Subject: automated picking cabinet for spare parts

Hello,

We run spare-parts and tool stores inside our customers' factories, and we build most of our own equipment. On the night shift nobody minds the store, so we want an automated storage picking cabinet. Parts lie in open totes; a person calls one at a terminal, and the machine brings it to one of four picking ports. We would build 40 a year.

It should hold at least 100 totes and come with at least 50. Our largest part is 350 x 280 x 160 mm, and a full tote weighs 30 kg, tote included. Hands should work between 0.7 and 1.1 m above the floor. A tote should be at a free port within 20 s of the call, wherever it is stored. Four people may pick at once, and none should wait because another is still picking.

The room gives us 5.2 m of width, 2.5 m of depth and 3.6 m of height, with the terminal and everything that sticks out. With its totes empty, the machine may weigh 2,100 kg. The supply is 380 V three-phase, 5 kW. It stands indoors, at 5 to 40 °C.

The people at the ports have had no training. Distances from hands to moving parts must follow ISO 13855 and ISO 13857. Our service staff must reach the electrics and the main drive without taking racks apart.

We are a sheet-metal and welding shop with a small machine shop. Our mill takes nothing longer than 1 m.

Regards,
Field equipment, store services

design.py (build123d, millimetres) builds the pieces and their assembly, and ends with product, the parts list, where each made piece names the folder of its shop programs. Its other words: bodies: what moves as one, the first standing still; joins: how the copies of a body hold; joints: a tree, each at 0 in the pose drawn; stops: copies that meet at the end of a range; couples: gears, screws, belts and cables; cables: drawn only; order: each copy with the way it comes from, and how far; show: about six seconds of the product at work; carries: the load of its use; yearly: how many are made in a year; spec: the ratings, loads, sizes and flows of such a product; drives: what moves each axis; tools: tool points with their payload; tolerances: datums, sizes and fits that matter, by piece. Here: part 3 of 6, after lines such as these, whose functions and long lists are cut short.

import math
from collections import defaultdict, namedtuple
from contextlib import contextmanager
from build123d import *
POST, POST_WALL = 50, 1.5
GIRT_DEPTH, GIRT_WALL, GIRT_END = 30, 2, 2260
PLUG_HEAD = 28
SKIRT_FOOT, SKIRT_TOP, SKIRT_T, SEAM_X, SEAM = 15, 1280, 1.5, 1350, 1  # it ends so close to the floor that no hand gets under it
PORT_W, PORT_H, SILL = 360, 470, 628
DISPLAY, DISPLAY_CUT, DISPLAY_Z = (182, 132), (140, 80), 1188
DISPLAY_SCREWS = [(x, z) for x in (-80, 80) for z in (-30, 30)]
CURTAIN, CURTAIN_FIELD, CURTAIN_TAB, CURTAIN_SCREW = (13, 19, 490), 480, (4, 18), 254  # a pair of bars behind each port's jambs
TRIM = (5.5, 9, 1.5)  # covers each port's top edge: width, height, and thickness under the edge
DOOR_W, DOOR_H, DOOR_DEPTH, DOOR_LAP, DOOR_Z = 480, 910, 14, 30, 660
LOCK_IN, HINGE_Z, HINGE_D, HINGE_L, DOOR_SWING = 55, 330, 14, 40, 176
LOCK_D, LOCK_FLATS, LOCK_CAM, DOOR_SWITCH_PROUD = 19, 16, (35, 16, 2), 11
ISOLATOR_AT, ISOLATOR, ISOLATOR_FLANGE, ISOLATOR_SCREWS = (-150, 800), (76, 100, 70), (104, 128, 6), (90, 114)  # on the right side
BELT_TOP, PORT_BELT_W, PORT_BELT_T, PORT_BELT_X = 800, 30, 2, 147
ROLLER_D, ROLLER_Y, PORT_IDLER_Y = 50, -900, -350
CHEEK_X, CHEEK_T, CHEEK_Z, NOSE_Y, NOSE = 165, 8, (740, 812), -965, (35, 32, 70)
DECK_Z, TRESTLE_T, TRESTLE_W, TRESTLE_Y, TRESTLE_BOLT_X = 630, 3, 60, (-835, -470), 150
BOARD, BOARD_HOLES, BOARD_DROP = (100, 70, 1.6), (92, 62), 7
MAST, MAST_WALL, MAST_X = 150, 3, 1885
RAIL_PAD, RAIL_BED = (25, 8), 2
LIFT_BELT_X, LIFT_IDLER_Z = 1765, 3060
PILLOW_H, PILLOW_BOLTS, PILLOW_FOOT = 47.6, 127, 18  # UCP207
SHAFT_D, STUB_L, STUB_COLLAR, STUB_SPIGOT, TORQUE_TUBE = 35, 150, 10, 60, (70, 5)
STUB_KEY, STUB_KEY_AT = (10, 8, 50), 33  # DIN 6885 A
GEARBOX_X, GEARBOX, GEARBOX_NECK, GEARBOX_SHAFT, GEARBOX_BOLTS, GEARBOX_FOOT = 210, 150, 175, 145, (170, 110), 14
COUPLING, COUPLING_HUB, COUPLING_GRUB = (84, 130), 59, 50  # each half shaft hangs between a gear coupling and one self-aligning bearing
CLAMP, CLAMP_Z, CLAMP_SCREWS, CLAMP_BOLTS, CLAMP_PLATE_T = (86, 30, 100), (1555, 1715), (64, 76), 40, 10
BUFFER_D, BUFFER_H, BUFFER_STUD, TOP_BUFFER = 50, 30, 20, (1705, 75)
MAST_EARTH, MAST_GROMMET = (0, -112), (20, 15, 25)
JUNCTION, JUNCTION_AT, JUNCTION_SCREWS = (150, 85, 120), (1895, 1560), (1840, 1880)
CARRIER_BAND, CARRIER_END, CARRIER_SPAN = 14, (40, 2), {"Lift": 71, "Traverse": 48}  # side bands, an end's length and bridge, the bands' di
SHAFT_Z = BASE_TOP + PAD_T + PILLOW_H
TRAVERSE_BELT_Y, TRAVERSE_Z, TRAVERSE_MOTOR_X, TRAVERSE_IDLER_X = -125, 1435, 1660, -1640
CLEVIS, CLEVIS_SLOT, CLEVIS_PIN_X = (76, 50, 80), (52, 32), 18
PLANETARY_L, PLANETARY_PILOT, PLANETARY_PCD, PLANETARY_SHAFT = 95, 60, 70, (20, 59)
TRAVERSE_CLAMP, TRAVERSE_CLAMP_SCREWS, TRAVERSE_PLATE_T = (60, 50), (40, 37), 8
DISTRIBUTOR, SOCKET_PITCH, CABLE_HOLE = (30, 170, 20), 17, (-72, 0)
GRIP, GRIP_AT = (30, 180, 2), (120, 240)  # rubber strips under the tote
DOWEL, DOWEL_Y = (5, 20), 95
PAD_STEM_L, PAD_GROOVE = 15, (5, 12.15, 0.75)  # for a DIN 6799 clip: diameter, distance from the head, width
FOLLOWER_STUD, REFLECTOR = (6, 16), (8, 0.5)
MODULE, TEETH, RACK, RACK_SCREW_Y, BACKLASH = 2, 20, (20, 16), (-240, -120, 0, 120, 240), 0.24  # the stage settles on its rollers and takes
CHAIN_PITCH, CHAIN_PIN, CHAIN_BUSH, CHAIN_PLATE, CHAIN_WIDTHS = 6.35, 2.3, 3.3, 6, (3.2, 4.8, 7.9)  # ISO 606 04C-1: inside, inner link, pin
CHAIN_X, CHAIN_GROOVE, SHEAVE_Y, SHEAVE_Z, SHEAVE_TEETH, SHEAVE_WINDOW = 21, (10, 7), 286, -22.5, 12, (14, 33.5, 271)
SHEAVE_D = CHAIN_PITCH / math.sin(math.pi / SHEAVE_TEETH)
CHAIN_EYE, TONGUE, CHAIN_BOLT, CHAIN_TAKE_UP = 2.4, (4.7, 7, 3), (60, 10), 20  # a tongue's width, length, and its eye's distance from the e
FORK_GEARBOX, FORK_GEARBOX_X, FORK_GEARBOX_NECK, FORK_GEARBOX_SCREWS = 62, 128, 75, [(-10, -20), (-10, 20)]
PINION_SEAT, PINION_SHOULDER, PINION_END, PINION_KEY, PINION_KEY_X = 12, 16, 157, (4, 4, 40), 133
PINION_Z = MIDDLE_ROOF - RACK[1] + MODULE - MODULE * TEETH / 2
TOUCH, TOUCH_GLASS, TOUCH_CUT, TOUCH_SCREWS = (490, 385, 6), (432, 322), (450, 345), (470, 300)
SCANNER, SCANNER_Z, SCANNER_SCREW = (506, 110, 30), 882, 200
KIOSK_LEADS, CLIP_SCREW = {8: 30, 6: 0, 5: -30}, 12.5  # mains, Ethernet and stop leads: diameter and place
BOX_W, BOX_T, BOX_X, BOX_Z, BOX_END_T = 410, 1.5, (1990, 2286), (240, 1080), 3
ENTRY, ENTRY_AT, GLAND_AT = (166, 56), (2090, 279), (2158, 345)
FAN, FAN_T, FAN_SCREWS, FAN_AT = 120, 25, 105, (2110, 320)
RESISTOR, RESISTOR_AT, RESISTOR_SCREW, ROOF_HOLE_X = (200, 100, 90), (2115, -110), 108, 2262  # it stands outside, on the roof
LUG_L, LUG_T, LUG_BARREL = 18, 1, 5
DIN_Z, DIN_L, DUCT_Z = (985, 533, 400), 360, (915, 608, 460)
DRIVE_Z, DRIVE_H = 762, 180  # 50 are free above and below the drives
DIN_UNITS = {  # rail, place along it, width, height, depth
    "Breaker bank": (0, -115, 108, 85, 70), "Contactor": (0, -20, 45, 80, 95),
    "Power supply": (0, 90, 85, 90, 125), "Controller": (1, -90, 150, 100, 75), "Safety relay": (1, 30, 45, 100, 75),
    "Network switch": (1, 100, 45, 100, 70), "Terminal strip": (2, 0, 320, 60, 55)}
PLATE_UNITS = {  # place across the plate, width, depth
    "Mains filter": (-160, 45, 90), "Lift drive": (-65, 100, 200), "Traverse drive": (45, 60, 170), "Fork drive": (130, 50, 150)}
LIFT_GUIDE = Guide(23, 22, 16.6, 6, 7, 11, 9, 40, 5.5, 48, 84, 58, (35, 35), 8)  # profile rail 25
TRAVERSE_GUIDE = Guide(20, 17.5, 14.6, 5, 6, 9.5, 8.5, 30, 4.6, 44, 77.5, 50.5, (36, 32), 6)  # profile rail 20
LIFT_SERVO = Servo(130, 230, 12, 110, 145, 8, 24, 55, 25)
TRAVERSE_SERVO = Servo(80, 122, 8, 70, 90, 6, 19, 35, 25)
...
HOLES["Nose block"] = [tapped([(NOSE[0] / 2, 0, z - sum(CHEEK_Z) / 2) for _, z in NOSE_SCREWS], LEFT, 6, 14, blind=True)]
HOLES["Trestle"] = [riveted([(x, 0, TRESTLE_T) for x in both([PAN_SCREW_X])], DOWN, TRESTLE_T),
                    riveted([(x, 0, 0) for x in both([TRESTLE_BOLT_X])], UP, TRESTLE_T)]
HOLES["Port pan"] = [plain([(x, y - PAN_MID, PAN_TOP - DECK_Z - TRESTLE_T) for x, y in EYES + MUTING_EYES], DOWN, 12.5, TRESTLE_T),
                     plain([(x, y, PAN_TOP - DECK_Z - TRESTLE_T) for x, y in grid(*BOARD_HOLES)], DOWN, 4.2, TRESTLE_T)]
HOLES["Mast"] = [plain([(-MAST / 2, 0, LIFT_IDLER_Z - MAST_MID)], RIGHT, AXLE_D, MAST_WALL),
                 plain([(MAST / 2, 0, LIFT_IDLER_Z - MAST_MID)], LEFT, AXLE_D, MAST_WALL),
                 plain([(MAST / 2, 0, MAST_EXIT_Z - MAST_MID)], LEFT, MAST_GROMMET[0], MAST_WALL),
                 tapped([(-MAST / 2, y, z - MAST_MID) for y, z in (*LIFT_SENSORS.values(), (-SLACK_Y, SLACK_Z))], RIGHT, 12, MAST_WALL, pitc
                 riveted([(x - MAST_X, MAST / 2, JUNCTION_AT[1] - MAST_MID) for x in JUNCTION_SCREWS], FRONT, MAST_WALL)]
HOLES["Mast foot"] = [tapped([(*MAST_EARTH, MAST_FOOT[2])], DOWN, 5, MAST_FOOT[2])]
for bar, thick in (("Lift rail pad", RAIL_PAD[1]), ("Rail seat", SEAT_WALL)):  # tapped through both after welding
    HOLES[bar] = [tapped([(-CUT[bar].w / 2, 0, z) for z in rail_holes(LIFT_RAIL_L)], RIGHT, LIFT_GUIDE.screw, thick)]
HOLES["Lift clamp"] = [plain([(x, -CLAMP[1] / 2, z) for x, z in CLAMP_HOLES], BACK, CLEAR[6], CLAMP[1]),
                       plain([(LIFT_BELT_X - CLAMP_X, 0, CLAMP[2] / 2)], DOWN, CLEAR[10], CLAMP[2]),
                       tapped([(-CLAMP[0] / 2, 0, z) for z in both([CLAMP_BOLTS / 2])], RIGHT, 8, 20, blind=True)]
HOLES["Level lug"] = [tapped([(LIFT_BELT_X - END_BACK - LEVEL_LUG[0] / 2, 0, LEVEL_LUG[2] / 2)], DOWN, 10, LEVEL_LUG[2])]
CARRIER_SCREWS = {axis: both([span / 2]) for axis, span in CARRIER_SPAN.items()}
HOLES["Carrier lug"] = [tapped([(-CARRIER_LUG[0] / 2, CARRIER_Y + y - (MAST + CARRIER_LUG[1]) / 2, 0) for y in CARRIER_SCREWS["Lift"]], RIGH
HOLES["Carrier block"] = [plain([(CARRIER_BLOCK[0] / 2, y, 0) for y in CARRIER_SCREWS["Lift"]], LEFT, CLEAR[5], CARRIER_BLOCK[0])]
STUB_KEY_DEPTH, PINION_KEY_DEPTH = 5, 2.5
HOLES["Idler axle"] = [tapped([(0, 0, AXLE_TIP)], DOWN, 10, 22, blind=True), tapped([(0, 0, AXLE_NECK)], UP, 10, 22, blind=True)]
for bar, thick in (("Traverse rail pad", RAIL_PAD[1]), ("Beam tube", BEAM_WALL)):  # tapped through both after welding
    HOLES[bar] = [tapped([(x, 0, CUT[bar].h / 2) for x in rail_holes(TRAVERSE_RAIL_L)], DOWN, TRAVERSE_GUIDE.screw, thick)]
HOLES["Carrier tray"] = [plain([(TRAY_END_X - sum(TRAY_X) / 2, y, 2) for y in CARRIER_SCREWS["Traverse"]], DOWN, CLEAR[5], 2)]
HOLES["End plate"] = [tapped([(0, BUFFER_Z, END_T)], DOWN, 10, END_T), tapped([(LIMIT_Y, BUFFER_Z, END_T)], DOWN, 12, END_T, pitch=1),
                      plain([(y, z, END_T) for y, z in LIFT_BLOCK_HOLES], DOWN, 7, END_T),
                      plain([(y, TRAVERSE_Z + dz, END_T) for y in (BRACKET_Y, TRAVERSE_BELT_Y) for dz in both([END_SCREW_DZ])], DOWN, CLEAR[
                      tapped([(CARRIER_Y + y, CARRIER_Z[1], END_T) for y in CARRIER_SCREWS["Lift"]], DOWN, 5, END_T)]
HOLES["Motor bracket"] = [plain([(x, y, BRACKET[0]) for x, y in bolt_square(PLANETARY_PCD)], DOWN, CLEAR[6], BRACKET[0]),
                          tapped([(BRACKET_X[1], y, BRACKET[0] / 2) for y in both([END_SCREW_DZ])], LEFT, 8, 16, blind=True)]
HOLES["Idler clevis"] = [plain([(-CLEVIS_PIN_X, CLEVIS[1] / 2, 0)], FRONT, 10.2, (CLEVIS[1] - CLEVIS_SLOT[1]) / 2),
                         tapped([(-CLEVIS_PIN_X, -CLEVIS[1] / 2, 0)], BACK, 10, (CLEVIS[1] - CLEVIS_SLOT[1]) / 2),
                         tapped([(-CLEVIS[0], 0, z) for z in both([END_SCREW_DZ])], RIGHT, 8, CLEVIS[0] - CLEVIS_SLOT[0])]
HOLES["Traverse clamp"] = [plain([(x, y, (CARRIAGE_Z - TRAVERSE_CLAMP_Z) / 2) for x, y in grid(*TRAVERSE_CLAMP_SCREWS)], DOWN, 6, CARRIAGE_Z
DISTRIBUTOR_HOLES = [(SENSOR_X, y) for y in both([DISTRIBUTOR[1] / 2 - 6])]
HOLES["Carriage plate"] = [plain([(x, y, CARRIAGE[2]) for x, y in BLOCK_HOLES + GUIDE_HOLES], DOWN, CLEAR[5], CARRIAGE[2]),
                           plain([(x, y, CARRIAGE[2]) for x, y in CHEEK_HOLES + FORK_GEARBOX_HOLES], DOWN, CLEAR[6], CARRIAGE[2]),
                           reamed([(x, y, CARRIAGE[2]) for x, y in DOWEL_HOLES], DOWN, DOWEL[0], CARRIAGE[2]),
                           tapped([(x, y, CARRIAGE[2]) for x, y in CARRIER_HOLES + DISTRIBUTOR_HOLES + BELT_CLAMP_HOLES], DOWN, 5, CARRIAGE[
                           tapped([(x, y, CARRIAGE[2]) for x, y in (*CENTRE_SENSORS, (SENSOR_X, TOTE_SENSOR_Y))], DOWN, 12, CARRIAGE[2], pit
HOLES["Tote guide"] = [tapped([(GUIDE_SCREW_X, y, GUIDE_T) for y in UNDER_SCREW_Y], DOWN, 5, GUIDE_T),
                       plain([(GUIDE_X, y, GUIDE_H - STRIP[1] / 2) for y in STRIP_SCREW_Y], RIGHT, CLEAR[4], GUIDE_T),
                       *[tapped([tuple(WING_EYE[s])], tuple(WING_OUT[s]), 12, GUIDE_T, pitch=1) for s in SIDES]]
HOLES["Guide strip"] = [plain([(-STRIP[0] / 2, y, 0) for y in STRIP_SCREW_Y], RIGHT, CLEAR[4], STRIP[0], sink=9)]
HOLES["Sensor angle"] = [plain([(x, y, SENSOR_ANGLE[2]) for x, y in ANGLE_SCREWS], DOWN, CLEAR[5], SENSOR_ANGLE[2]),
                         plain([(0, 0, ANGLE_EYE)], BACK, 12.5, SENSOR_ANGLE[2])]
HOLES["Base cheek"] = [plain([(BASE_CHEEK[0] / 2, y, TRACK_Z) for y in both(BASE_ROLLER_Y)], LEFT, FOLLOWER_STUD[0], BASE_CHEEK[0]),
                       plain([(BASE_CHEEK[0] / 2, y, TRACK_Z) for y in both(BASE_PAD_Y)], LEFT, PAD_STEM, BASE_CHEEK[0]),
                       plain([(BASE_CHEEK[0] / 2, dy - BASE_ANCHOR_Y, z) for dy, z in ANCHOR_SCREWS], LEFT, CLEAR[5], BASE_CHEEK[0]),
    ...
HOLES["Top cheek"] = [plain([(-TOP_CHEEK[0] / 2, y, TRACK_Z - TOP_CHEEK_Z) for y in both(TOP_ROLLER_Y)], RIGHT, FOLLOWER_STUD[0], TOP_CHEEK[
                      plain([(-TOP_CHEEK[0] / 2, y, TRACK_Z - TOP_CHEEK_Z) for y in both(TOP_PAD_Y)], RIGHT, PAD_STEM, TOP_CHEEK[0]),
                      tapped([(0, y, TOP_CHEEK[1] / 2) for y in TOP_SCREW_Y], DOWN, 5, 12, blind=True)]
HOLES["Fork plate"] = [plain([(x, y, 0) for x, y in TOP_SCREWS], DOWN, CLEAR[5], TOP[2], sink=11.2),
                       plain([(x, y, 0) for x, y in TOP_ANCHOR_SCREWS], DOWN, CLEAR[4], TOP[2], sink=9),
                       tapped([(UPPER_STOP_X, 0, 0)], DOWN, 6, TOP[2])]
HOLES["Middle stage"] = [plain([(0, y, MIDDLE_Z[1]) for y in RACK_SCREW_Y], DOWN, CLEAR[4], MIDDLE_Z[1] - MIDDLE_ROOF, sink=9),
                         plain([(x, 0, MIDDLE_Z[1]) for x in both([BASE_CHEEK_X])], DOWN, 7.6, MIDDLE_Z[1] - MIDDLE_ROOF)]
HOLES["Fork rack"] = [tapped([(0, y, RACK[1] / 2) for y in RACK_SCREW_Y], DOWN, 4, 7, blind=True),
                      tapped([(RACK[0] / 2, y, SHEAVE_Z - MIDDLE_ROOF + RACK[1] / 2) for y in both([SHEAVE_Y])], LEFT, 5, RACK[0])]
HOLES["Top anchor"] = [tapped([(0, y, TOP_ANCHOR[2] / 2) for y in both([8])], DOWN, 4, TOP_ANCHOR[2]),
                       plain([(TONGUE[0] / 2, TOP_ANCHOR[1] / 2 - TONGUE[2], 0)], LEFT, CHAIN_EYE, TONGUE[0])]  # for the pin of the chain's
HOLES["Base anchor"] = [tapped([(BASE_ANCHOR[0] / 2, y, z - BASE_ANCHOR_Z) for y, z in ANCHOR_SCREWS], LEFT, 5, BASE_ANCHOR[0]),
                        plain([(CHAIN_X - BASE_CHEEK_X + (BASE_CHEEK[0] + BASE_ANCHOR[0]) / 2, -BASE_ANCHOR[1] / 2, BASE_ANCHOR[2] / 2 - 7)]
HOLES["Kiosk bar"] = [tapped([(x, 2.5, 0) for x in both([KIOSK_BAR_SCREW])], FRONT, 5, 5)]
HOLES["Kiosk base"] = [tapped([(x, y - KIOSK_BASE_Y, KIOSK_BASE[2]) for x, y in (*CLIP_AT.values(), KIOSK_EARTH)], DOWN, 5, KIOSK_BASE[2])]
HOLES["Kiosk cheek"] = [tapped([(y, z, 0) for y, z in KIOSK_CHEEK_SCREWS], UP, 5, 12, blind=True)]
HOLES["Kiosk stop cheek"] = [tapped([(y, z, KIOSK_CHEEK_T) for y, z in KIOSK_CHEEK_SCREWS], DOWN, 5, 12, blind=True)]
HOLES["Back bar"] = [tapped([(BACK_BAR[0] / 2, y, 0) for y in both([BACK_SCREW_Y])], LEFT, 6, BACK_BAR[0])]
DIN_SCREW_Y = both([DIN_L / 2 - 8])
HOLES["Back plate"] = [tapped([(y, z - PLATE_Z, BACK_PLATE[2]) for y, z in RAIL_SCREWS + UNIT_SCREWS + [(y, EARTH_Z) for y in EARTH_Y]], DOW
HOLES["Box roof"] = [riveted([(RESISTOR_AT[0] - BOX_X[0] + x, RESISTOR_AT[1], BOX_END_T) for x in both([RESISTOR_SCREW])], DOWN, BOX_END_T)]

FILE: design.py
# ======== Bought parts, to their catalogue sizes

CAP_HEAD = {3: 5.5, 4: 7, 5: 8.5, 6: 10, 8: 13, 10: 16, 12: 18}
HEX_KEY = {3: 2.5, 4: 3, 5: 4, 6: 5, 8: 6, 10: 8, 12: 10}
BUTTON_HEAD = {4: (7.6, 2.2), 5: (9.5, 2.75), 6: (10.5, 3.3)}
SUNK_HEAD = {4: 9, 5: 11.2}
NUTS = {"Nyloc nut M4": (4, 7, 5), "Nut M5": (5, 8, 4.7), "Thin nut M6": (6, 10, 3),
        "Nut M6": (6, 10, 5.2), "Nut M8": (8, 13, 6.8), "Nut M10": (10, 16, 8.4), "Thin nut M10": (10, 16, 5), "Thin nut M12x1": (12, 18, 6),
        "Thin nut M20": (20, 30, 10), "Lock nut": (19, 22, 4), "Stop button nut": (22, 27, 6), "Gland nut": (25, 32, 6)}  # thread, across flats, height
WASHERS = {"Washer M5": (5.3, 10, 1), "Washer M6": (6.4, 12, 1.6), "Washer M8": (8.4, 16, 1.6), "Washer M12": (13, 30, 6), "Large washer M10": (10.5, 30, 2.5),
           "Large washer M4": (4.3, 12, 1), "Large washer M6": (6.4, 18, 1.6), "Lock washer M10": (10.2, 18, 2.2), "Earth lock washer": (5.3, 10, 0.6),
           "Pane washer": (6.4, 25, 1.5)}

def socket(across, top, depth):
    with BuildSketch(Plane.XY.offset(top)) as hexagon:
        RegularPolygon(across / 2, 6, major_radius=False)
    extrude(hexagon.sketch, amount=-depth, mode=Mode.SUBTRACT)


def make_cap_screw(d, length):
    with BuildPart() as screw:
        Cylinder(CAP_HEAD[d] / 2, d, align=STANDING)
        Cylinder(d / 2, length, align=HANGING)
        socket(HEX_KEY[d], d, 0.55 * d)
    return screw.part


def make_button_screw(d, length):
    across, high = BUTTON_HEAD[d]
    with BuildPart() as screw:
        revolve(turned([(0, -length), (d / 2, -length), (d / 2, 0), (across / 2, 0), (across / 2, 0.15 * high), (0.4 * across, 0.65 * high), (0.25 * across, high), (0, high)]))
        socket(HEX_KEY[d - 1], high, 0.6 * high)
    return screw.part


def make_countersunk_screw(d, length):
    with BuildPart() as screw:
        revolve(turned([(0, -length), (d / 2, -length), (d / 2, (d - SUNK_HEAD[d]) / 2), (SUNK_HEAD[d] / 2, 0), (0, 0)]))
        socket(HEX_KEY[d - 1], 0, 0.4 * d)
    return screw.part


def make_set_screw(d, length):
    with BuildPart() as screw:
        revolve(turned([(0, -length), (0.4 * d, -length), (d / 2, 0.1 * d - length), (d / 2, 0), (0, 0)]))
        socket(d / 2, 0, 0.5 * d)
    return screw.part


def make_nut(name):
    d, across, high = NUTS[name]
    with BuildPart() as nut:
        with BuildSketch():
            RegularPolygon(across / 2, 6, major_radius=False)
            Circle(d / 2, mode=Mode.SUBTRACT)
        extrude(amount=high)
    return nut.part


def ring(bore, outside, length):
    with BuildPart() as part:
        Cylinder(outside / 2, length, align=STANDING)
        Hole(bore / 2)
    return part.part


def make_washer(name):
    return ring(*WASHERS[name])


def make_inner_ring(bearing):
    return ring(bearing.bore, bearing.rim, bearing.width)


def make_outer_ring(bearing):
    return ring(bearing.rim + 0.1, bearing.outside, bearing.width)


def make_key(key):
    w, h, length = key
    with BuildPart() as part:
        with BuildSketch(Plane.YZ):
            SlotOverall(length, w, rotation=90)
        extrude(amount=h)
    return part.part


def lathe_part(outline):
    with BuildPart() as part:
        revolve(turned(outline))
    return part.part


DRAW_ROD_L = CLAMP_Z[1] - CLAMP_Z[0] + CLAMP[2] + 30


def make_draw_rod():
    return lathe_part([(0, 0), (5, 0), (5, -DRAW_ROD_L), (0, -DRAW_ROD_L)])


def make_rivet_nut():
    body, head = RIVET_HOLE / 2, RIVET_HEAD / 2  # the collar that folds up behind the wall is left off
    return lathe_part([(3.6, 0), (head, 0), (body, body - head), (body, -RIVET_L), (3, -RIVET_L), (3, RIVET_THREAD - RIVET_L), (3.6, RIVET_THREAD - RIVET_L)])


def make_pad_clip():
    with BuildPart() as clip:  # DIN 6799, size 5
        with BuildSketch():
            Circle(5.5)
            Circle(PAD_GROOVE[0] / 2, mode=Mode.SUBTRACT)
            Rectangle(6, 4.1, align=(Align.MIN, Align.CENTER), mode=Mode.SUBTRACT)
        extrude(amount=0.7)
    return clip.part


STUD_L, STUD_FLANGE = 12, 1


def make_dowel():
    r, length = DOWEL[0] / 2, DOWEL[1]
    return lathe_part([(0, 0), (r - 0.5, 0), (r, 0.5), (r, length - 0.5), (r - 0.5, length), (0, length)])


def make_earth_stud():
    return lathe_part([(0, 0), (3.25, 0), (3.25, STUD_FLANGE), (2.5, STUD_FLANGE), (2.5, STUD_L), (0, STUD_L)])


def make_chain_bolt():
    length, eye = CHAIN_BOLT
    with BuildPart() as bolt:
        Cylinder(2.5, length, align=HANGING)
        Box(TONGUE[0], CHAIN_PLATE, eye, align=STANDING)
        with Locations(at((0, 0, eye - TONGUE[2]), RIGHT)):
            Cylinder(CHAIN_EYE / 2, 6, mode=Mode.SUBTRACT)
    return bolt.part


def make_connecting_link():
    _, inner, pins = CHAIN_WIDTHS
    with BuildPart() as link:  # its first pin lies on z, and the chain leaves along x; the clip is left off
        with BuildSketch(Plane.XY.offset(inner / 2 + 0.05), Plane.XY.offset(-inner / 2 - 0.85)):
            with Locations((CHAIN_PITCH / 2, 0)):
                SlotCenterToCenter(CHAIN_PITCH, CHAIN_PLATE - 0.8)
        extrude(amount=0.8)
        with Locations((0, 0), (CHAIN_PITCH, 0)):
            Cylinder(CHAIN_PIN / 2, pins)
    return link.part


CHAIN_LEG = 16  # links on each side of the sprocket that never leave the middle stage


def make_fork_chain():
    (inside, _, pins), r = CHAIN_WIDTHS, SHEAVE_D / 2
    with BuildPart() as chain:  # the turn round the sprocket, its plates drawn as two bands
        with BuildSketch(Plane.XY.offset(inside / 2), Plane.XY.offset(-pins / 2)):
            with Locations((-CHAIN_LEG * CHAIN_PITCH, 0)):
                SlotCenterToCenter(2 * CHAIN_LEG * CHAIN_PITCH, SHEAVE_D + CHAIN_PLATE)
                SlotCenterToCenter(2 * CHAIN_LEG * CHAIN_PITCH, SHEAVE_D - CHAIN_PLATE, mode=Mode.SUBTRACT)
            with Locations((-(CHAIN_LEG + 0.5) * CHAIN_PITCH, 0)):
                Rectangle(2 * CHAIN_LEG * CHAIN_PITCH, 2 * SHEAVE_D, align=(Align.MAX, Align.CENTER), mode=Mode.SUBTRACT)
        extrude(amount=(pins - inside) / 2)
        with PolarLocations(r, SHEAVE_TEETH // 2 + 1, start_angle=-90, angular_range=180, endpoint=True):
            Cylinder(CHAIN_BUSH / 2, pins)
        with Locations(*[(-(k + 1) * CHAIN_PITCH, y) for k in range(CHAIN_LEG) for y in both([r])]):
            Cylinder(CHAIN_BUSH / 2, pins)
    return chain.part


def make_grip_strip():
    with BuildPart() as strip:
        Box(*GRIP, align=STANDING)
    return strip.part


def make_edge_trim():
    wide, high, under = TRIM
    with BuildPart() as trim:
        with BuildSketch(Plane.YZ):
            with Locations((0, high / 2 - under)):
                RectangleRounded(wide, high, 1.8)
            Rectangle(SKIRT_T, high, align=(Align.CENTER, Align.MIN), mode=Mode.SUBTRACT)
        extrude(amount=PORT_W / 2 - 5, both=True)
    return trim.part


def make_rail_bed(guide, length):
    with BuildPart() as bed:
        with BuildSketch():
            Rectangle(length, RAIL_PAD[0])
            with Locations(*[(x, 0) for x in rail_holes(length)]):
                Circle(guide.hole / 2, mode=Mode.SUBTRACT)
        extrude(amount=-RAIL_BED)
    return bed.part


def make_carrier_end(axis):
    (length, bridge), span = CARRIER_END, CARRIER_SPAN[axis]
    with BuildPart() as end:  # it stands on z = 0, and the cables run along x under its bridge
        Box(length, span + CARRIER_BAND, CARRIER_BAND + bridge, align=STANDING)
        Box(length, span - CARRIER_BAND, CARRIER_BAND, align=STANDING, mode=Mode.SUBTRACT)
        with Locations(*[(0, y, CARRIER_BAND + bridge) for y in CARRIER_SCREWS[axis]]):
            Hole(CLEAR[5] / 2)
    return end.part


def make_centre_reflector():
    return lathe_part([(0, 0), (REFLECTOR[0] / 2, 0), (REFLECTOR[0] / 2, REFLECTOR[1]), (0, REFLECTOR[1])])


def make_mast_grommet():
    hole, bore, flange = (d / 2 for d in MAST_GROMMET)
    return lathe_part([(bore, 2), (flange, 2), (flange, 0), (hole, 0), (hole, -MAST_WALL), (hole + 0.8, -MAST_WALL), (hole - 0.5, -MAST_WALL - 4), (bore, -MAST_WALL - 4)])


CLIP_BAND, CLIP_LEGS = 2.3, 1.6


def make_cable_clip(d):
    with BuildPart() as clip:  # its screw stands on the origin, and the cable runs along y
        with BuildSketch(Plane.XZ):
            with Locations((-CLIP_SCREW, 0)):
                Rectangle(CLIP_SCREW + 6, CLIP_LEGS, align=Align.MIN)
            with Locations((-CLIP_SCREW, d / 2 + CLIP_BAND)):
                Circle(d / 2 + CLIP_BAND)
                Circle(d / 2, mode=Mode.SUBTRACT)
        extrude(amount=6, both=True)
        Cylinder(2.65, 2 * CLIP_LEGS, mode=Mode.SUBTRACT)
    return clip.part


def make_levelling_foot():
    return lathe_part([(0, 0), (45, 0), (45, 8), (20, 22), (13, 22), (13, 32), (10, 32), (10, 110), (0, 110)])


def make_buffer():
    return lathe_part([(0, -BUFFER_STUD), (5, -BUFFER_STUD), (5, 0), (BUFFER_D / 2, 0), (BUFFER_D / 2, BUFFER_H - 4), (BUFFER_D / 2 - 4, BUFFER_H), (0, BUFFER_H)])


def make_sensor():
    return lathe_part([(0, 0), (5.5, 0), (6, -0.5), (6, 6 - SENSOR_L), (4.5, 5 - SENSOR_L), (4.5, -SENSOR_L), (0, -SENSOR_L)])


def make_stop_button():
    return lathe_part([(0, -48), (11, -48), (11, 0), (15, 0), (15, 12), (11, 14), (11, 22), (20, 24), (20, 32), (12, 38), (0, 39)])


def make_reset_button():
    return lathe_part([(0, -48), (11, -48), (11, 0), (15, 0), (15, 10), (12, 11), (12, 9), (0, 9)])


def make_cable_gland():
    return lathe_part([(6.6, -9), (12.5, -9), (12.5, 0), (16, 0), (16, 6), (12.5, 6), (12.5, 9), (15.5, 9), (15.5, 23), (10, 28), (6.6, 28)])


def make_entry_grommet():
    w, h = ENTRY
    with BuildPart() as grommet:
        with BuildSketch():
            RectangleRounded(w + 6, h + 6, 11)
        extrude(amount=BOX_T / 2 + 2, both=True)
        with BuildSketch():
            RectangleRounded(w + 8, h + 8, 12)
            RectangleRounded(w, h, 8, mode=Mode.SUBTRACT)
        extrude(amount=BOX_T / 2, both=True, mode=Mode.SUBTRACT)
        with BuildSketch():
            RectangleRounded(w - 4, h - 4, 6)
        extrude(amount=BOX_T + 2, both=True, mode=Mode.SUBTRACT)
    return grommet.part


def make_board_standoff():
    return ring(3, 4.2, BOARD_DROP + TRESTLE_T)  # self-clinching; its flush head is left off


def make_tube_plug():
    with BuildPart() as plug:
        with BuildSketch():
            RectangleRounded(GIRT_DEPTH, POST, 2 * GIRT_WALL)
        extrude(amount=PLUG_HEAD)
        fillet(plug.edges().group_by(Axis.Z)[-1], 3)
        with BuildSketch():
            RectangleRounded(GIRT_DEPTH - 2 * GIRT_WALL, POST - 2 * GIRT_WALL, GIRT_WALL)
        extrude(amount=-16)
        with Locations((0, 0, PLUG_HEAD - 3)):
            Box(GIRT_DEPTH - 11, POST - 11, 2 * PLUG_HEAD, align=HANGING, mode=Mode.SUBTRACT)
    return plug.part


def rail_section(guide, play=0):
    w, n, h = guide.width / 2 + play, guide.waist / 2 + play, guide.height
    half = [(w, -play), (w, 0.45 * h), (n, 0.58 * h), (n, 0.68 * h), (w, 0.8 * h), (w, h + play)]
    with BuildSketch(Plane.YZ) as section:
        Polygon(*half, *[(-y, z) for y, z in reversed(half)], align=None)
    return section.sketch


def make_rail(guide, length):
    with BuildPart() as rail:
        extrude(rail_section(guide), amount=length / 2, both=True)
        with Locations(*[(x, 0, guide.height) for x in rail_holes(length)]):
            CounterBoreHole(guide.hole / 2, guide.head / 2, guide.sink, guide.height)
    return rail.part


for block, guide in (("Lift rail block", LIFT_GUIDE), ("Traverse rail block", TRAVERSE_GUIDE)):
    HOLES[block] = [tapped([(x, y, guide.top) for x, y in grid(*guide.holes)], DOWN, guide.screw, guide.deep)]


def make_block(name, guide):
    with BuildPart() as block:
        with Locations((0, 0, guide.gap)):
            Box(guide.steel_l, guide.block_w, guide.top - guide.gap, align=STANDING)
            Box(guide.block_l, guide.block_w - 2, guide.top - guide.gap - 1, align=STANDING)  # end caps with wipers
        extrude(rail_section(guide, 0.03), amount=guide.block_l, both=True, mode=Mode.SUBTRACT)
        drill(name)
    return block.part


def rotor_outline(servo, play=0):
    core, shaft = 0.27 * servo.frame + 10 * play, servo.shaft / 2 + play
    front, rear, tail = -0.18 * servo.length + play, -0.68 * servo.length - play, 15 - servo.length - servo.cap - play
    return [(0, servo.shaft_l), (shaft, servo.shaft_l), (shaft, front), (core, front), (core, rear), (shaft, rear), (shaft, tail), (0, tail)]


def plug_places(servo):
    """Where the power and the encoder cable leave a servo motor."""
    return [(servo.frame / 2 + 18, 0, -0.6 * servo.length), (servo.frame / 2 + 18, 0, -servo.length + 10)]


def make_servo(servo):
    with BuildPart() as motor:  # flange on z = 0; windings, brake and encoder lie inside
        with BuildSketch():
            RectangleRounded(servo.frame, servo.frame, 4)
            with Locations(*bolt_square(servo.pcd)):
                Circle(CLEAR[servo.screw] / 2, mode=Mode.SUBTRACT)
        extrude(amount=-servo.flange)
        with BuildSketch(Plane.XY.offset(-servo.flange)):
            Rectangle(servo.frame, servo.frame)
            Rectangle(*[servo.pcd - CAP_HEAD[servo.screw] - 3] * 2, rotation=45, mode=Mode.INTERSECT)
        extrude(amount=servo.flange - servo.length)
        Cylinder(servo.pilot / 2 - 0.01, 3, align=STANDING)
        with Locations((0, 0, -servo.length)):
            Cylinder(0.42 * servo.frame, servo.cap, align=HANGING)
        with Locations(*[at(p, RIGHT) for p in plug_places(servo)]):
            Cylinder(9, 20, align=HANGING)
        revolve(turned(rotor_outline(servo, 0.05)), mode=Mode.SUBTRACT)
    return motor.part


def make_rotor(servo):
    return lathe_part(rotor_outline(servo))


def input_outline(servo, reach, play=0):
    """A gearbox's clamping sleeve and first pinion, from the motor's flange."""
    sleeve, pinion, neck = servo.shaft / 2 + 6 + play, 0.3 * servo.shaft + play, servo.shaft_l + 5 + play
    bore = [(0, servo.shaft_l + 1), (servo.shaft / 2, servo.shaft_l + 1), (servo.shaft / 2, 8.5), (servo.shaft / 2 + 0.5, 8)]
    if play:
        bore = [(0, 0), (servo.pilot / 2, 0), (servo.pilot / 2, 4), (servo.shaft / 2 + 2, 4), (servo.shaft / 2 + 2, 8 - play)]
    return [*bore, (sleeve, 8 - play), (sleeve, neck), (pinion, neck), (pinion, reach + play), (0, reach + play)]


def make_input(servo, reach):
    return lathe_part(input_outline(servo, reach))


def bevel_case(servo, size, neck, shaft):
    """The case of a right-angle gearbox: output along x, motor toward +y."""
    with BuildPart() as case:
        Box(size, size, size)
        chamfer(case.edges().filter_by(Axis.X).group_by(Axis.Z)[-1], 0.12 * size)
        with Locations(at((0, neck, 0), FRONT, UP)):
            Cylinder(0.44 * servo.frame, neck, align=STANDING)
            Box(servo.frame, servo.frame, 2.2 * servo.screw, align=STANDING)
        with Locations(at((0, 0, 0), RIGHT)):
            Cylinder(0.4 * size, 0.7 * size, mode=Mode.SUBTRACT)
            Cylinder(shaft / 2 + 0.05, size, mode=Mode.SUBTRACT)
        add(at((0, neck, 0), FRONT, UP) * lathe_part(input_outline(servo, bevel_reach(neck, shaft), 0.05)), mode=Mode.SUBTRACT)
    return case.part


def bevel_reach(neck, shaft):
    return neck - shaft / 2 - 5


def crown_wheel(servo, size, shaft, half):
    """The output of a right-angle gearbox along z: shaft, hub between its bearings, and crown wheel."""
    hub, end, face = shaft / 2 + 3, 0.35 * size - 0.05, 0.3 * servo.shaft + 0.5
    return lathe_part([(0, -half), (shaft / 2, -half), (shaft / 2, -end), (hub, -end), (hub, face), (0.38 * size, face), (0.38 * size, face + 0.12 * size),
                       (hub, face + 0.12 * size), (hub, end), (shaft / 2, end), (shaft / 2, half), (0, half)])


HOLES["Lift gearbox"] = [tapped([(x, GEARBOX_NECK, z) for x, z in bolt_square(LIFT_SERVO.pcd)], FRONT, 8, 16),
                         plain([(x, y, -GEARBOX / 2) for x, y in grid(*GEARBOX_BOLTS)], UP, CLEAR[10], GEARBOX_FOOT)]
FORK_GEARBOX_H, HOLLOW_D = FORK_Z + PINION_Z - CARRIAGE_TOP, 24
HOLES["Fork gearbox"] = [tapped([(x, FORK_GEARBOX_NECK, z) for x, z in bolt_square(FORK_SERVO.pcd)], FRONT, 5, 11),
                         tapped([(x, y, -FORK_GEARBOX_H) for x, y in FORK_GEARBOX_SCREWS], UP, 6, 18)]
HOLES["Traverse gearbox"] = [tapped([(x, y, 0) for x, y in bolt_square(TRAVERSE_SERVO.pcd)], UP, 6, 14),
                             tapped([(x, y, PLANETARY_L) for x, y in bolt_square(PLANETARY_PCD)], DOWN, 6, 12)]
SUN_REACH, TRAVERSE_KEY = 62, (6, 6, 25)


def make_lift_gearbox():
    with BuildPart() as case:
        add(bevel_case(LIFT_SERVO, GEARBOX, GEARBOX_NECK, SHAFT_D))
        with Locations((0, 0, -GEARBOX / 2)):
            Box(GEARBOX_BOLTS[0] + 24, GEARBOX, GEARBOX_FOOT, align=STANDING)
        drill("Lift gearbox")
    return case.part


def make_lift_gearbox_output():
    with BuildPart() as output:
        add(crown_wheel(LIFT_SERVO, GEARBOX, SHAFT_D, GEARBOX_SHAFT))
        with Locations(*[(SHAFT_D / 2 - STUB_KEY_DEPTH, 0, z) for z in both([GEARBOX_SHAFT - STUB_KEY_AT])]):
            add(make_key(STUB_KEY))
    return output.part


def make_fork_gearbox():
    with BuildPart() as case:
        add(bevel_case(FORK_SERVO, FORK_GEARBOX, FORK_GEARBOX_NECK, HOLLOW_D))
        with Locations((FORK_GEARBOX_SCREWS[0][0], 0, -FORK_GEARBOX_H)):
            Box(36, FORK_GEARBOX, FORK_GEARBOX_H - FORK_GEARBOX / 2, align=STANDING)
        drill("Fork gearbox")
    return case.part


def keyed_bore(d, key, seat, length):
    """Cuts a bore along z with a keyway toward +x, for a key whose seat lies so deep in the shaft."""
    Cylinder(d / 2, length, mode=Mode.SUBTRACT)
    Box(d / 2 - seat + key[1] + 0.3, key[0], length, align=(Align.MIN, Align.CENTER, Align.CENTER), mode=Mode.SUBTRACT)


def make_fork_gearbox_output():
    with BuildPart() as output:
        add(crown_wheel(FORK_SERVO, FORK_GEARBOX, HOLLOW_D, FORK_GEARBOX / 2 + 1))
        keyed_bore(PINION_SEAT, PINION_KEY, PINION_KEY_DEPTH, 2 * FORK_GEARBOX)
    return output.part


def carrier_outline(play=0):
    shaft, carrier = PLANETARY_SHAFT[0] / 2 + play, 26 + 10 * play
    tip = PLANETARY_L + PLANETARY_SHAFT[1]
    return [(0, SUN_REACH + 0.5 - 10 * play), (carrier, SUN_REACH + 0.5 - 10 * play), (carrier, SUN_REACH + 16 + play), (shaft, SUN_REACH + 16 + play), (shaft, tip), (0, tip)]


def make_traverse_gearbox():
    frame = TRAVERSE_SERVO.frame
    with BuildPart() as case:
        with BuildSketch():
            RectangleRounded(frame, frame, 4)
        extrude(amount=30)
        Cylinder(frame / 2, PLANETARY_L, align=STANDING)
        Cylinder(PLANETARY_PILOT / 2 - 0.01, PLANETARY_L + 3, align=STANDING)
        revolve(turned(input_outline(TRAVERSE_SERVO, SUN_REACH, 0.05)), mode=Mode.SUBTRACT)
        revolve(turned(carrier_outline(0.05)), mode=Mode.SUBTRACT)
        drill("Traverse gearbox")
    return case.part


def make_traverse_gearbox_output():
    with BuildPart() as output:
        revolve(turned(carrier_outline()))
        with Locations((PLANETARY_SHAFT[0] / 2 - 3.5, 0, PLANETARY_L + 36)):
            add(make_key(TRAVERSE_KEY))
    return output.part


def toothed_wheel(belt, face, flange):
    """A flanged wheel about z, with a tooth's land on each axis."""
    with BuildPart() as wheel:
        with BuildSketch():
            Circle(belt.tip / 2)
            with PolarLocations(belt.tip / 2, belt.teeth, start_angle=180 / belt.teeth):
                SlotOverall(2 * belt.groove, 0.62 * belt.pitch, mode=Mode.SUBTRACT)
        extrude(amount=face / 2, both=True)
        with Locations(*[(0, 0, s * (face + flange) / 2) for s in SIDES]):
            Cylinder(belt.tip / 2 + belt.back + 2, flange)
    return wheel.part


LIFT_HUB, TRAVERSE_HUB = (60, 23), (36, 12)
HOLES["Lift pulley"] = [tapped([(0, SHAFT_D / 2 - 1, -30 - LIFT_HUB[1] / 2)], BACK, 8, (LIFT_HUB[0] - SHAFT_D) / 2 + 1)]
HOLES["Traverse pulley"] = [tapped([(0, PLANETARY_SHAFT[0] / 2 - 1, -15 - TRAVERSE_HUB[1] / 2)], BACK, 6, (TRAVERSE_HUB[0] - PLANETARY_SHAFT[0]) / 2 + 1)]
PILLOW_RIM, PILLOW_GRUB = 47, -18.5
HOLES["Pillow block ring"] = [tapped([(0, SHAFT_D / 2 - 1, PILLOW_GRUB)], BACK, 8, (PILLOW_RIM - SHAFT_D) / 2 + 1)]


def make_lift_pulley():
    with BuildPart() as pulley:
        add(toothed_wheel(LIFT_BELT, 55, 2.5))
        with Locations((0, 0, -30)):
            Cylinder(LIFT_HUB[0] / 2, LIFT_HUB[1], align=HANGING)
        keyed_bore(SHAFT_D, STUB_KEY, STUB_KEY_DEPTH, 120)
        drill("Lift pulley")
    return pulley.part


def make_traverse_pulley():
    with BuildPart() as pulley:
        add(toothed_wheel(TRAVERSE_BELT, 27, 1.5))
        with Locations((0, 0, -15)):
            Cylinder(TRAVERSE_HUB[0] / 2, TRAVERSE_HUB[1], align=HANGING)
        keyed_bore(PLANETARY_SHAFT[0], TRAVERSE_KEY, 3.5, 60)
        drill("Traverse pulley")
    return pulley.part

def make_traverse_idler():
    with BuildPart() as idler:
        add(toothed_wheel(TRAVERSE_BELT, 27, 1.5))
        Cylinder(10.05, 30, mode=Mode.SUBTRACT)
        Cylinder(15.05, 20.1, mode=Mode.SUBTRACT)
    return idler.part


def make_traverse_idler_sleeve():
    end = CLEVIS_SLOT[1] / 2 - 0.1
    return lathe_part([(5.05, -end), (10, -end), (10, -10), (15, -10), (15, 10), (10, 10), (10, end), (5.05, end)])


def belt_loop(centres, d, back, width, ease=0):
    """A belt round two wheels of diameter d, the first at the origin; it lies hard on them along its -y run."""
    with BuildPart() as belt:  # a timing belt's teeth, and its two ends that meet at the clamps, are left off
        with BuildSketch():
            with Locations((centres / 2, ease)):
                SlotCenterToCenter(centres + 5 * ease, d + 2 * (ease + back))
                SlotCenterToCenter(centres + 5 * ease, d + 2 * ease, mode=Mode.SUBTRACT)
        extrude(amount=width / 2, both=True)
    return belt.part


def make_lift_belt():
    return belt_loop(LIFT_IDLER_Z - SHAFT_Z, LIFT_BELT.tip, LIFT_BELT.back, LIFT_BELT.width, 0.2)


def make_traverse_belt():
    return belt_loop(TRAVERSE_MOTOR_X - TRAVERSE_IDLER_X, TRAVERSE_BELT.tip, TRAVERSE_BELT.back, TRAVERSE_BELT.width, 0.2)


def make_port_belt():
    return belt_loop(PORT_IDLER_Y - ROLLER_Y, ROLLER_D, PORT_BELT_T, PORT_BELT_W)


HOLES["Lift clamp plate"] = [tapped([(x, y, 0) for x, y in grid(*CLAMP_SCREWS)], UP, 6, CLAMP_PLATE_T)]
HOLES["Traverse clamp plate"] = [plain([(x, y, 0) for x, y in grid(*TRAVERSE_CLAMP_SCREWS)], UP, CLEAR[5], TRAVERSE_PLATE_T)]


def clamp_plate(name, belt, across, along, t, turn):
    with BuildPart() as plate:  # its grooves take the belt's teeth
        Box(*((along, across) if turn else (across, along)), t, align=STANDING)
        with Locations(Rot(0, 0, turn)), GridLocations(0, belt.pitch, 1, int(along // belt.pitch)):
            Box(belt.width + 1, 0.6 * belt.pitch, belt.groove, align=STANDING, mode=Mode.SUBTRACT)
        drill(name)
    return plate.part


def make_lift_clamp_plate():
    return clamp_plate("Lift clamp plate", LIFT_BELT, 82, CLAMP[2], CLAMP_PLATE_T, 0)


def make_traverse_clamp_plate():
    return clamp_plate("Traverse clamp plate", TRAVERSE_BELT, TRAVERSE_CLAMP[1], TRAVERSE_CLAMP[0], TRAVERSE_PLATE_T, 90)


for half, s in (("Coupling", -1), ("Coupling hub", 1)):
    HOLES[half] = [tapped([(0, SHAFT_D / 2 - 1, s * COUPLING_GRUB)], BACK, 8, (COUPLING_HUB - SHAFT_D) / 2 + 1)]


def coupling_half(name, outline):
    with BuildPart() as half:  # the teeth between sleeve and hub are left off
        revolve(turned(outline))
        keyed_bore(SHAFT_D, STUB_KEY, STUB_KEY_DEPTH, COUPLING[1])
        drill(name)
    return half.part


def make_coupling():
    rim, end, hub = COUPLING[0] / 2, COUPLING[1] / 2, COUPLING_HUB / 2
    return coupling_half("Coupling", [(0, -end), (hub, -end), (hub, -30), (rim, -30), (rim, 36), (hub + 0.5, 36), (hub + 0.5, 30), (rim - 6, 30), (rim - 6, -2), (0, -2)])


def make_coupling_hub():
    crown, end, hub = COUPLING[0] / 2 - 6.05, COUPLING[1] / 2, COUPLING_HUB / 2
    return coupling_half("Coupling hub", [(0, 2), (hub, 2), (hub, 8), (crown - 1, 8), (crown, 13), (crown, 19), (crown - 1, 24), (hub, 24), (hub, end), (0, end)])


def make_pillow_block():
    with BuildPart() as housing:  # about its shaft, z; the foot lies toward -x
        Cylinder(45.4, 28)
        with Locations((-PILLOW_H, 0, 0)):
            Box(PILLOW_H, 91, 28, align=(Align.MIN, Align.CENTER, Align.CENTER))
            Box(PILLOW_FOOT, 167, 48, align=(Align.MIN, Align.CENTER, Align.CENTER))
        with BuildSketch(Plane.YZ.offset(-PILLOW_H)):
            with Locations(*[(y, 0) for y in both([PILLOW_BOLTS / 2])]):
                SlotOverall(21, 17)
        extrude(amount=PILLOW_FOOT, mode=Mode.SUBTRACT)
        Cylinder(PILLOW_RIM / 2 + 0.05, 50, mode=Mode.SUBTRACT)
        Cylinder(PILLOW_RIM / 2 + 3.05, 10.1, mode=Mode.SUBTRACT)
        with Locations((0, 0, 18), (0, 0, -18)):
            Cylinder(29, 16, mode=Mode.SUBTRACT)
    return housing.part


def make_pillow_block_ring():
    bore, rim = SHAFT_D / 2, PILLOW_RIM / 2
    with BuildPart() as inner:
        revolve(turned([(bore, -25.4), (rim, -25.4), (rim, -5), (rim + 3, -5), (rim + 3, 5), (rim, 5), (rim, 17.5), (bore, 17.5)]))
        drill("Pillow block ring")
    return inner.part


def make_cam_follower():
    d, length = FOLLOWER_STUD
    with BuildPart() as roller:  # KR 16
        revolve(turned([(0, -length), (d / 2, -length), (d / 2, 0), (6.25, 0), (6.25, 0.6), (8, 0.6), (8, 11.6), (6.25, 11.6), (6.25, 12.2), (0, 12.2)]))
        socket(3, 12.2, 3)
    return roller.part


def make_chain_sheave():
    hub, middle = (SHEAVE_D - CHAIN_PLATE) / 2 - 0.5, CHAIN_X - RACK[0] / 2
    with BuildPart() as sheave:
        revolve(turned([(0, -6), (2.5, -6), (2.5, 0), (4.5, 0), (4.5, middle - 5), (hub, middle - 5), (hub, middle + 5), (0, middle + 5)]))
        with BuildSketch(Plane.XY.offset(middle)):
            Circle(SHEAVE_D / 2 + 1)
            with PolarLocations(SHEAVE_D / 2, SHEAVE_TEETH):
                Circle(CHAIN_BUSH / 2 + 0.03, mode=Mode.SUBTRACT)
                Polygon((-0.6, -1.5), (1.5, -2.6), (1.5, 2.6), (-0.6, 1.5), align=None, mode=Mode.SUBTRACT)
        extrude(amount=CHAIN_WIDTHS[0] / 2 - 0.15, both=True)
        socket(4, middle + 5, 3)
    return sheave.part


ROLLER_STUB = CHEEK_X + CHEEK_T + 6.5


def make_roller_motor():
    half = [(6, ROLLER_STUB), (6, CHEEK_X), (9, CHEEK_X), (9, 130), (21, 130)]
    return lathe_part([(0, ROLLER_STUB), *half, *[(r, -z) for r, z in reversed(half)], (0, -ROLLER_STUB)])


def make_roller_tube():
    half = [(21.5, 130.1), (9.05, 130.1), (9.05, CHEEK_X - 1), (ROLLER_D / 2, CHEEK_X - 1)]
    return lathe_part([*half, *[(r, -z) for r, z in reversed(half)]])


def make_port_idler_stud():
    return lathe_part([(0, -CHEEK_T - 6), (5, -CHEEK_T - 6), (5, 0), (9, 0), (9, 10), (14, 10), (14, 26), (9, 26), (9, 33), (0, 33)])


def make_port_idler():
    return lathe_part([(9.05, 2), (ROLLER_D / 2, 2), (ROLLER_D / 2, 34), (9.05, 34), (9.05, 26.1), (14.05, 26.1), (14.05, 9.9), (9.05, 9.9)])


def hinge_half(outline, land_at, land_w):
    """A weld-on hinge's barrel, with the flat land that it is welded by."""
    with BuildPart() as half:
        revolve(turned(outline))
        with Locations(land_at):
            Box(3, land_w, HINGE_L - 6)
    return half.part


def make_hinge_pin_half():
    outline = [(0, -HINGE_L), (HINGE_D / 2 - 3, -HINGE_L), (HINGE_D / 2, 5 - HINGE_L), (HINGE_D / 2, 0), (3.5, 0), (3.5, 19), (2.5, 20), (0, 20)]
    return hinge_half(outline, Pos(1.5 - HINGE_D / 2, 0, 2.5 - HINGE_L / 2), 10)


def make_hinge_socket_half():
    outline = [(0, 22), (3.55, 22), (3.55, 0), (HINGE_D / 2, 0), (HINGE_D / 2, HINGE_L - 5), (HINGE_D / 2 - 3, HINGE_L), (0, HINGE_L)]
    return hinge_half(outline, Pos(0, HINGE_D / 2 - 1.5, HINGE_L / 2 - 2.5) * Rot(0, 0, 90), 4)


def make_earth_lug():
    with BuildPart() as lug:
        with BuildSketch():
            Circle(5)
            Rectangle(LUG_L, 4, align=(Align.MIN, Align.CENTER))
            Circle(2.65, mode=Mode.SUBTRACT)
        extrude(amount=LUG_T)
        with Locations(at((LUG_L, 0, LUG_BARREL / 2 + 0.2), LEFT)):
            Cylinder(LUG_BARREL / 2, 9, align=STANDING)
    return lug.part


LOCK_L = DOOR_DEPTH + 0.5 + SKIRT_T + 0.2
HOLES["Lock plug"] = [tapped([(0, 0, -LOCK_L)], UP, 4, 8)]


def make_lock_barrel():
    with BuildPart() as barrel:
        revolve(turned([(6.05, 0.2 - LOCK_L), (LOCK_D / 2, 0.2 - LOCK_L), (LOCK_D / 2, 0), (11.5, 0), (10.5, 3), (6.05, 3), (6.05, -3), (7.05, -3), (7.05, -8), (6.05, -8)]))
        with Locations(*[(0, s * (LOCK_FLATS + 4) / 2, 0) for s in SIDES]):
            Box(LOCK_D, 4, LOCK_L, align=HANGING, mode=Mode.SUBTRACT)
    return barrel.part


def make_lock_plug():
    with BuildPart() as plug:
        revolve(turned([(0, -LOCK_L), (6, -LOCK_L), (6, -7.95), (7, -7.95), (7, -3.05), (6, -3.05), (6, 3), (0, 3)]))
        with Locations((0, 0, -LOCK_L)):
            Box(7, 7, LOCK_CAM[2] - 0.1, align=HANGING)
        with Locations((0, 0, 3)):
            Box(1.5, 7, 5, align=HANGING, mode=Mode.SUBTRACT)
        with Locations((0, 0, -LOCK_L)):
            Cylinder(2, 3, align=HANGING, mode=Mode.SUBTRACT)
        drill("Lock plug")
    return plug.part


def make_lock_tongue():
    reach, wide, t = LOCK_CAM
    with BuildPart() as tongue:
        with BuildSketch():
            with Locations((reach / 2 - wide / 4, 0)):
                SlotOverall(reach + wide / 2, wide)
            Rectangle(7.05, 7.05, mode=Mode.SUBTRACT)
        extrude(amount=-t)
    return tongue.part


HOLES["Port display"] = [tapped([(x, y, 0) for x, y in DISPLAY_SCREWS], UP, 4, 8)]
HOLES["Touch panel"] = [tapped([(x, y, 0) for x, y in grid(*TOUCH_SCREWS)], UP, 4, 5)]
HOLES["Scanner bar"] = [tapped([(x, 0, 0) for x in both([SCANNER_SCREW])], UP, 4, 8)]
HOLES["Light curtain"] = [plain([(-CURTAIN_TAB[0], 0, z) for z in both([CURTAIN_SCREW])], RIGHT, CLEAR[4], CURTAIN_TAB[0])]
HOLES["Isolator"] = [tapped([(x, y, 0) for x, y in grid(*ISOLATOR_SCREWS)], UP, 4, ISOLATOR_FLANGE[2] - 1)]
HOLES["Junction box"] = [plain([(x - JUNCTION_AT[0], JUNCTION[1] / 2, 0) for x in JUNCTION_SCREWS], FRONT, CLEAR[6], JUNCTION[1])]
HOLES["Sensor distributor"] = [plain([(0, y, 0) for _, y in DISTRIBUTOR_HOLES], UP, CLEAR[5], DISTRIBUTOR[2])]
DISPLAY_BACK, TOUCH_BACK = 25, 45


def make_port_display():
    with BuildPart() as display:
        with BuildSketch():
            RectangleRounded(*DISPLAY, 4)
        extrude(amount=10)
        with Locations((0, 0, 10)):
            Box(DISPLAY[0] - 18, DISPLAY[1] - 18, 1, mode=Mode.SUBTRACT)
        Box(DISPLAY_CUT[0] - 4, DISPLAY_CUT[1] - 4, DISPLAY_BACK, align=HANGING)
        drill("Port display")
    return display.part


def make_touch_panel():
    with BuildPart() as panel:
        with BuildSketch():
            RectangleRounded(*TOUCH[:2], 10)
        extrude(amount=TOUCH[2])
        chamfer(panel.edges().group_by(Axis.Z)[-1], 2)
        Box(TOUCH_CUT[0] - 4, TOUCH_CUT[1] - 4, TOUCH_BACK, align=HANGING)
        with Locations((0, 0, TOUCH[2])):
            Box(TOUCH_GLASS[0] + 3, TOUCH_GLASS[1] + 3, 4, align=HANGING, mode=Mode.SUBTRACT)
        drill("Touch panel")
    return panel.part


def make_touch_glass():
    with BuildPart() as glass:
        with Locations((0, 0, TOUCH[2] - 4)):
            Box(*TOUCH_GLASS, 3, align=STANDING)
    return glass.part


def make_scanner_bar():
    w, h, proud = SCANNER
    with BuildPart() as bar:
        with BuildSketch(Plane.YZ):
            with BuildLine():
                Polyline((-h / 2, 10), (-h / 2, 0), (h / 2, 0), (h / 2, 3))
                ThreePointArc((h / 2, 3), (-h / 8, proud), (-h / 2, 10))
            make_face()
        extrude(amount=w / 2, both=True)
        drill("Scanner bar")
    return bar.part


def make_light_curtain():
    (thick, deep, length), (tab_t, tab_l) = CURTAIN, CURTAIN_TAB
    with BuildPart() as bar:  # its back lies on x = 0
        Box(*CURTAIN, align=(Align.MAX, Align.CENTER, Align.CENTER))
        fillet(bar.edges().filter_by(Axis.Z).group_by(Axis.X)[0], 2)
        Box(tab_t, deep, length + 2 * tab_l, align=(Align.MAX, Align.CENTER, Align.CENTER))
        with Locations((-thick, 0, 0)):
            Box(1, 8, CURTAIN_FIELD, mode=Mode.SUBTRACT)  # its window
        drill("Light curtain")
    return bar.part


def spindle_outline(play=0):
    top = ISOLATOR_FLANGE[2]
    return [(0, top), (5 + play, top), (5 + play, play - 4), (9 + play, play - 4), (9 + play, -12 - play), (0, -12 - play)]


def make_isolator():
    with BuildPart() as case:  # its flange lies on the panel, z = 0
        with BuildSketch():
            RectangleRounded(*ISOLATOR_FLANGE[:2], 6)
        extrude(amount=ISOLATOR_FLANGE[2])
        with BuildSketch():
            RectangleRounded(*ISOLATOR[:2], 4)
        extrude(amount=-ISOLATOR[2])
        revolve(turned(spindle_outline(0.05)), mode=Mode.SUBTRACT)
        drill("Isolator")
    return case.part


def make_isolator_knob():
    top = ISOLATOR_FLANGE[2]
    with BuildPart() as knob:
        revolve(turned([(0, top + 8), (30, top + 8), (32, top + 0.3), (5, top + 0.3), *spindle_outline()[2:]]))
        with BuildSketch(Plane.XY.offset(top + 8)):
            SlotOverall(56, 14, rotation=90)
        extrude(amount=22)
        with Locations(at((0, 16, top + 18), RIGHT)):
            Cylinder(4, 14, mode=Mode.SUBTRACT)  # for a padlock
    return knob.part


def make_braking_resistor():
    length, wide, high = RESISTOR
    with BuildPart() as cage:
        Box(*RESISTOR, align=STANDING)
        with Locations((0, 0, high / 2)):
            Box(length - 2, wide - 2, high - 4, mode=Mode.SUBTRACT)
            Box(length - 2, 30, 40)  # the element
        with Locations((0, 0, high)), GridLocations(12, 0, 15, 1):
            Box(5, wide - 20, 6, mode=Mode.SUBTRACT)
        with Locations(*[(0, y, high / 2) for y in both([wide / 2])]), GridLocations(12, 0, 15, 1):
            Box(5, 4, high - 30, mode=Mode.SUBTRACT)
        Box(2 * RESISTOR_SCREW + 18, 40, 2, align=STANDING)
        with Locations(*[(x, 0, 2) for x in both([RESISTOR_SCREW])]):
            Hole(3.6, 2)
    return cage.part


FAN_BORE, FAN_HUB, FAN_FLANGE = 115.6, 42, 4


def make_fan():
    with BuildPart() as frame:
        with BuildSketch(Plane.XY, Plane.XY.offset(FAN_T - FAN_FLANGE)):
            RectangleRounded(FAN, FAN, 6)
        extrude(amount=FAN_FLANGE)
        Cylinder(FAN / 2 - 0.2, FAN_T, align=STANDING)
        Cylinder(FAN_BORE / 2, FAN_T, align=STANDING, mode=Mode.SUBTRACT)
        with BuildSketch(Plane.XY.offset(FAN_T)):
            Circle(FAN_HUB / 2)
            for turn in (0, 90):
                Rectangle(FAN_BORE + 1, 4, rotation=turn)
        extrude(amount=-3)
        Cylinder(FAN_HUB / 2 - 2, FAN_T, align=STANDING)  # the motor; the blades are left off
        with Locations(*[(x, y, FAN_T) for x, y in grid(FAN_SCREWS, FAN_SCREWS)]):
            Hole(2.15)
    return frame.part


def make_junction_box():
    with BuildPart() as box:
        Box(*JUNCTION)
        fillet(box.edges().filter_by(Axis.Y), 8)
        drill("Junction box")
    return box.part


def make_sensor_distributor():
    with BuildPart() as box:
        Box(*DISTRIBUTOR, align=STANDING)
        fillet(box.edges().filter_by(Axis.Z), 5)
        with GridLocations(0, SOCKET_PITCH, 1, 8):
            Cylinder(7, DISTRIBUTOR[2] + 6, align=STANDING)  # M12 sockets
        drill("Sensor distributor")
    return box.part


def hat_section(play=0):
    """Top hat rail 35 x 7.5, EN 60715; with play, the room that it takes in a unit's foot."""
    half = [(12.5, 1), (12.5, 7.5), (17.5, 7.5), (17.5, 6.5), (13.5, 6.5), (13.5, 0)]
    if play:
        half = [(17.5 + play, 7.5), (17.5 + play, 6.5), (13.5 + play, 6.5), (13.5 + play, 0)]
    with BuildSketch(Plane.YZ) as section:
        Polygon(*half, *[(-y, z) for y, z in reversed(half)], align=None)
    return section.sketch


def make_din_rail():
    with BuildPart() as rail:
        extrude(hat_section(), amount=DIN_L / 2, both=True)
        with Locations(*[(x, 0, 1) for x in DIN_SCREW_Y]):
            Hole(3.1)
    return rail.part


def make_wiring_duct():
    with BuildPart() as duct:
        Box(DIN_L, 25, 40, align=STANDING)
        with Locations((0, 0, 1.5)):
            Box(DIN_L, 22, 40, align=STANDING, mode=Mode.SUBTRACT)
        with Locations((0, 0, 12)), GridLocations(30, 0, 11, 1):
            Box(10, 25, 40, align=STANDING, mode=Mode.SUBTRACT)
        with Locations(*[(x, 0, 1.5) for x in DIN_SCREW_Y]):
            Hole(3.1)
    return duct.part


def make_din_unit(name):
    _, _, w, h, depth = DIN_UNITS[name]
    with BuildPart() as unit:
        with Locations((0, 0, 3)):
            Box(w, h, 0.75 * depth, align=STANDING)
            Box(w, 0.5 * h, depth - 3, align=STANDING)
        with Locations((0, 0, 3 + 0.75 * depth)), GridLocations(18, 0.75 * h, max(2, w // 18), 2):
            Box(7, 7, 8, mode=Mode.SUBTRACT)  # terminals
        extrude(hat_section(0.05), amount=w, both=True, mode=Mode.SUBTRACT)
    return unit.part


def make_plate_unit(name):
    _, w, depth = PLATE_UNITS[name]
    with BuildPart() as unit:
        Box(w, DRIVE_H, depth, align=STANDING)
        Box(w, DRIVE_H + 26, 2, align=STANDING)
        with Locations((0, 0, 20)), GridLocations(10, 0, w // 10 - 1, 1):
            Box(4, DRIVE_H, 0.3 * depth, align=STANDING, mode=Mode.SUBTRACT)  # cooling channels
        with Locations((0, 0, depth)), GridLocations(0, 50, 1, 3):
            Box(0.4 * w, 36, 12)  # plugs
        with Locations(*[(0, y, 2) for y in both([DRIVE_H / 2 + 6])]):
            Hole(3.1, 2)
    return unit.part


# ======== Where each copy sits, in the order of assembly

PLACES, BODIES, JOINS, STEPS = defaultdict(list), defaultdict(list, frame=[]), [], [[]]
HALF_TURN = {1: Location(), -1: Rot(0, 0, 180)}  # from the right to the left, or from the front to the rear
OVER = {1: Location(), -1: Rot(0, 180, 0)}  # the same piece turned over for the other hand
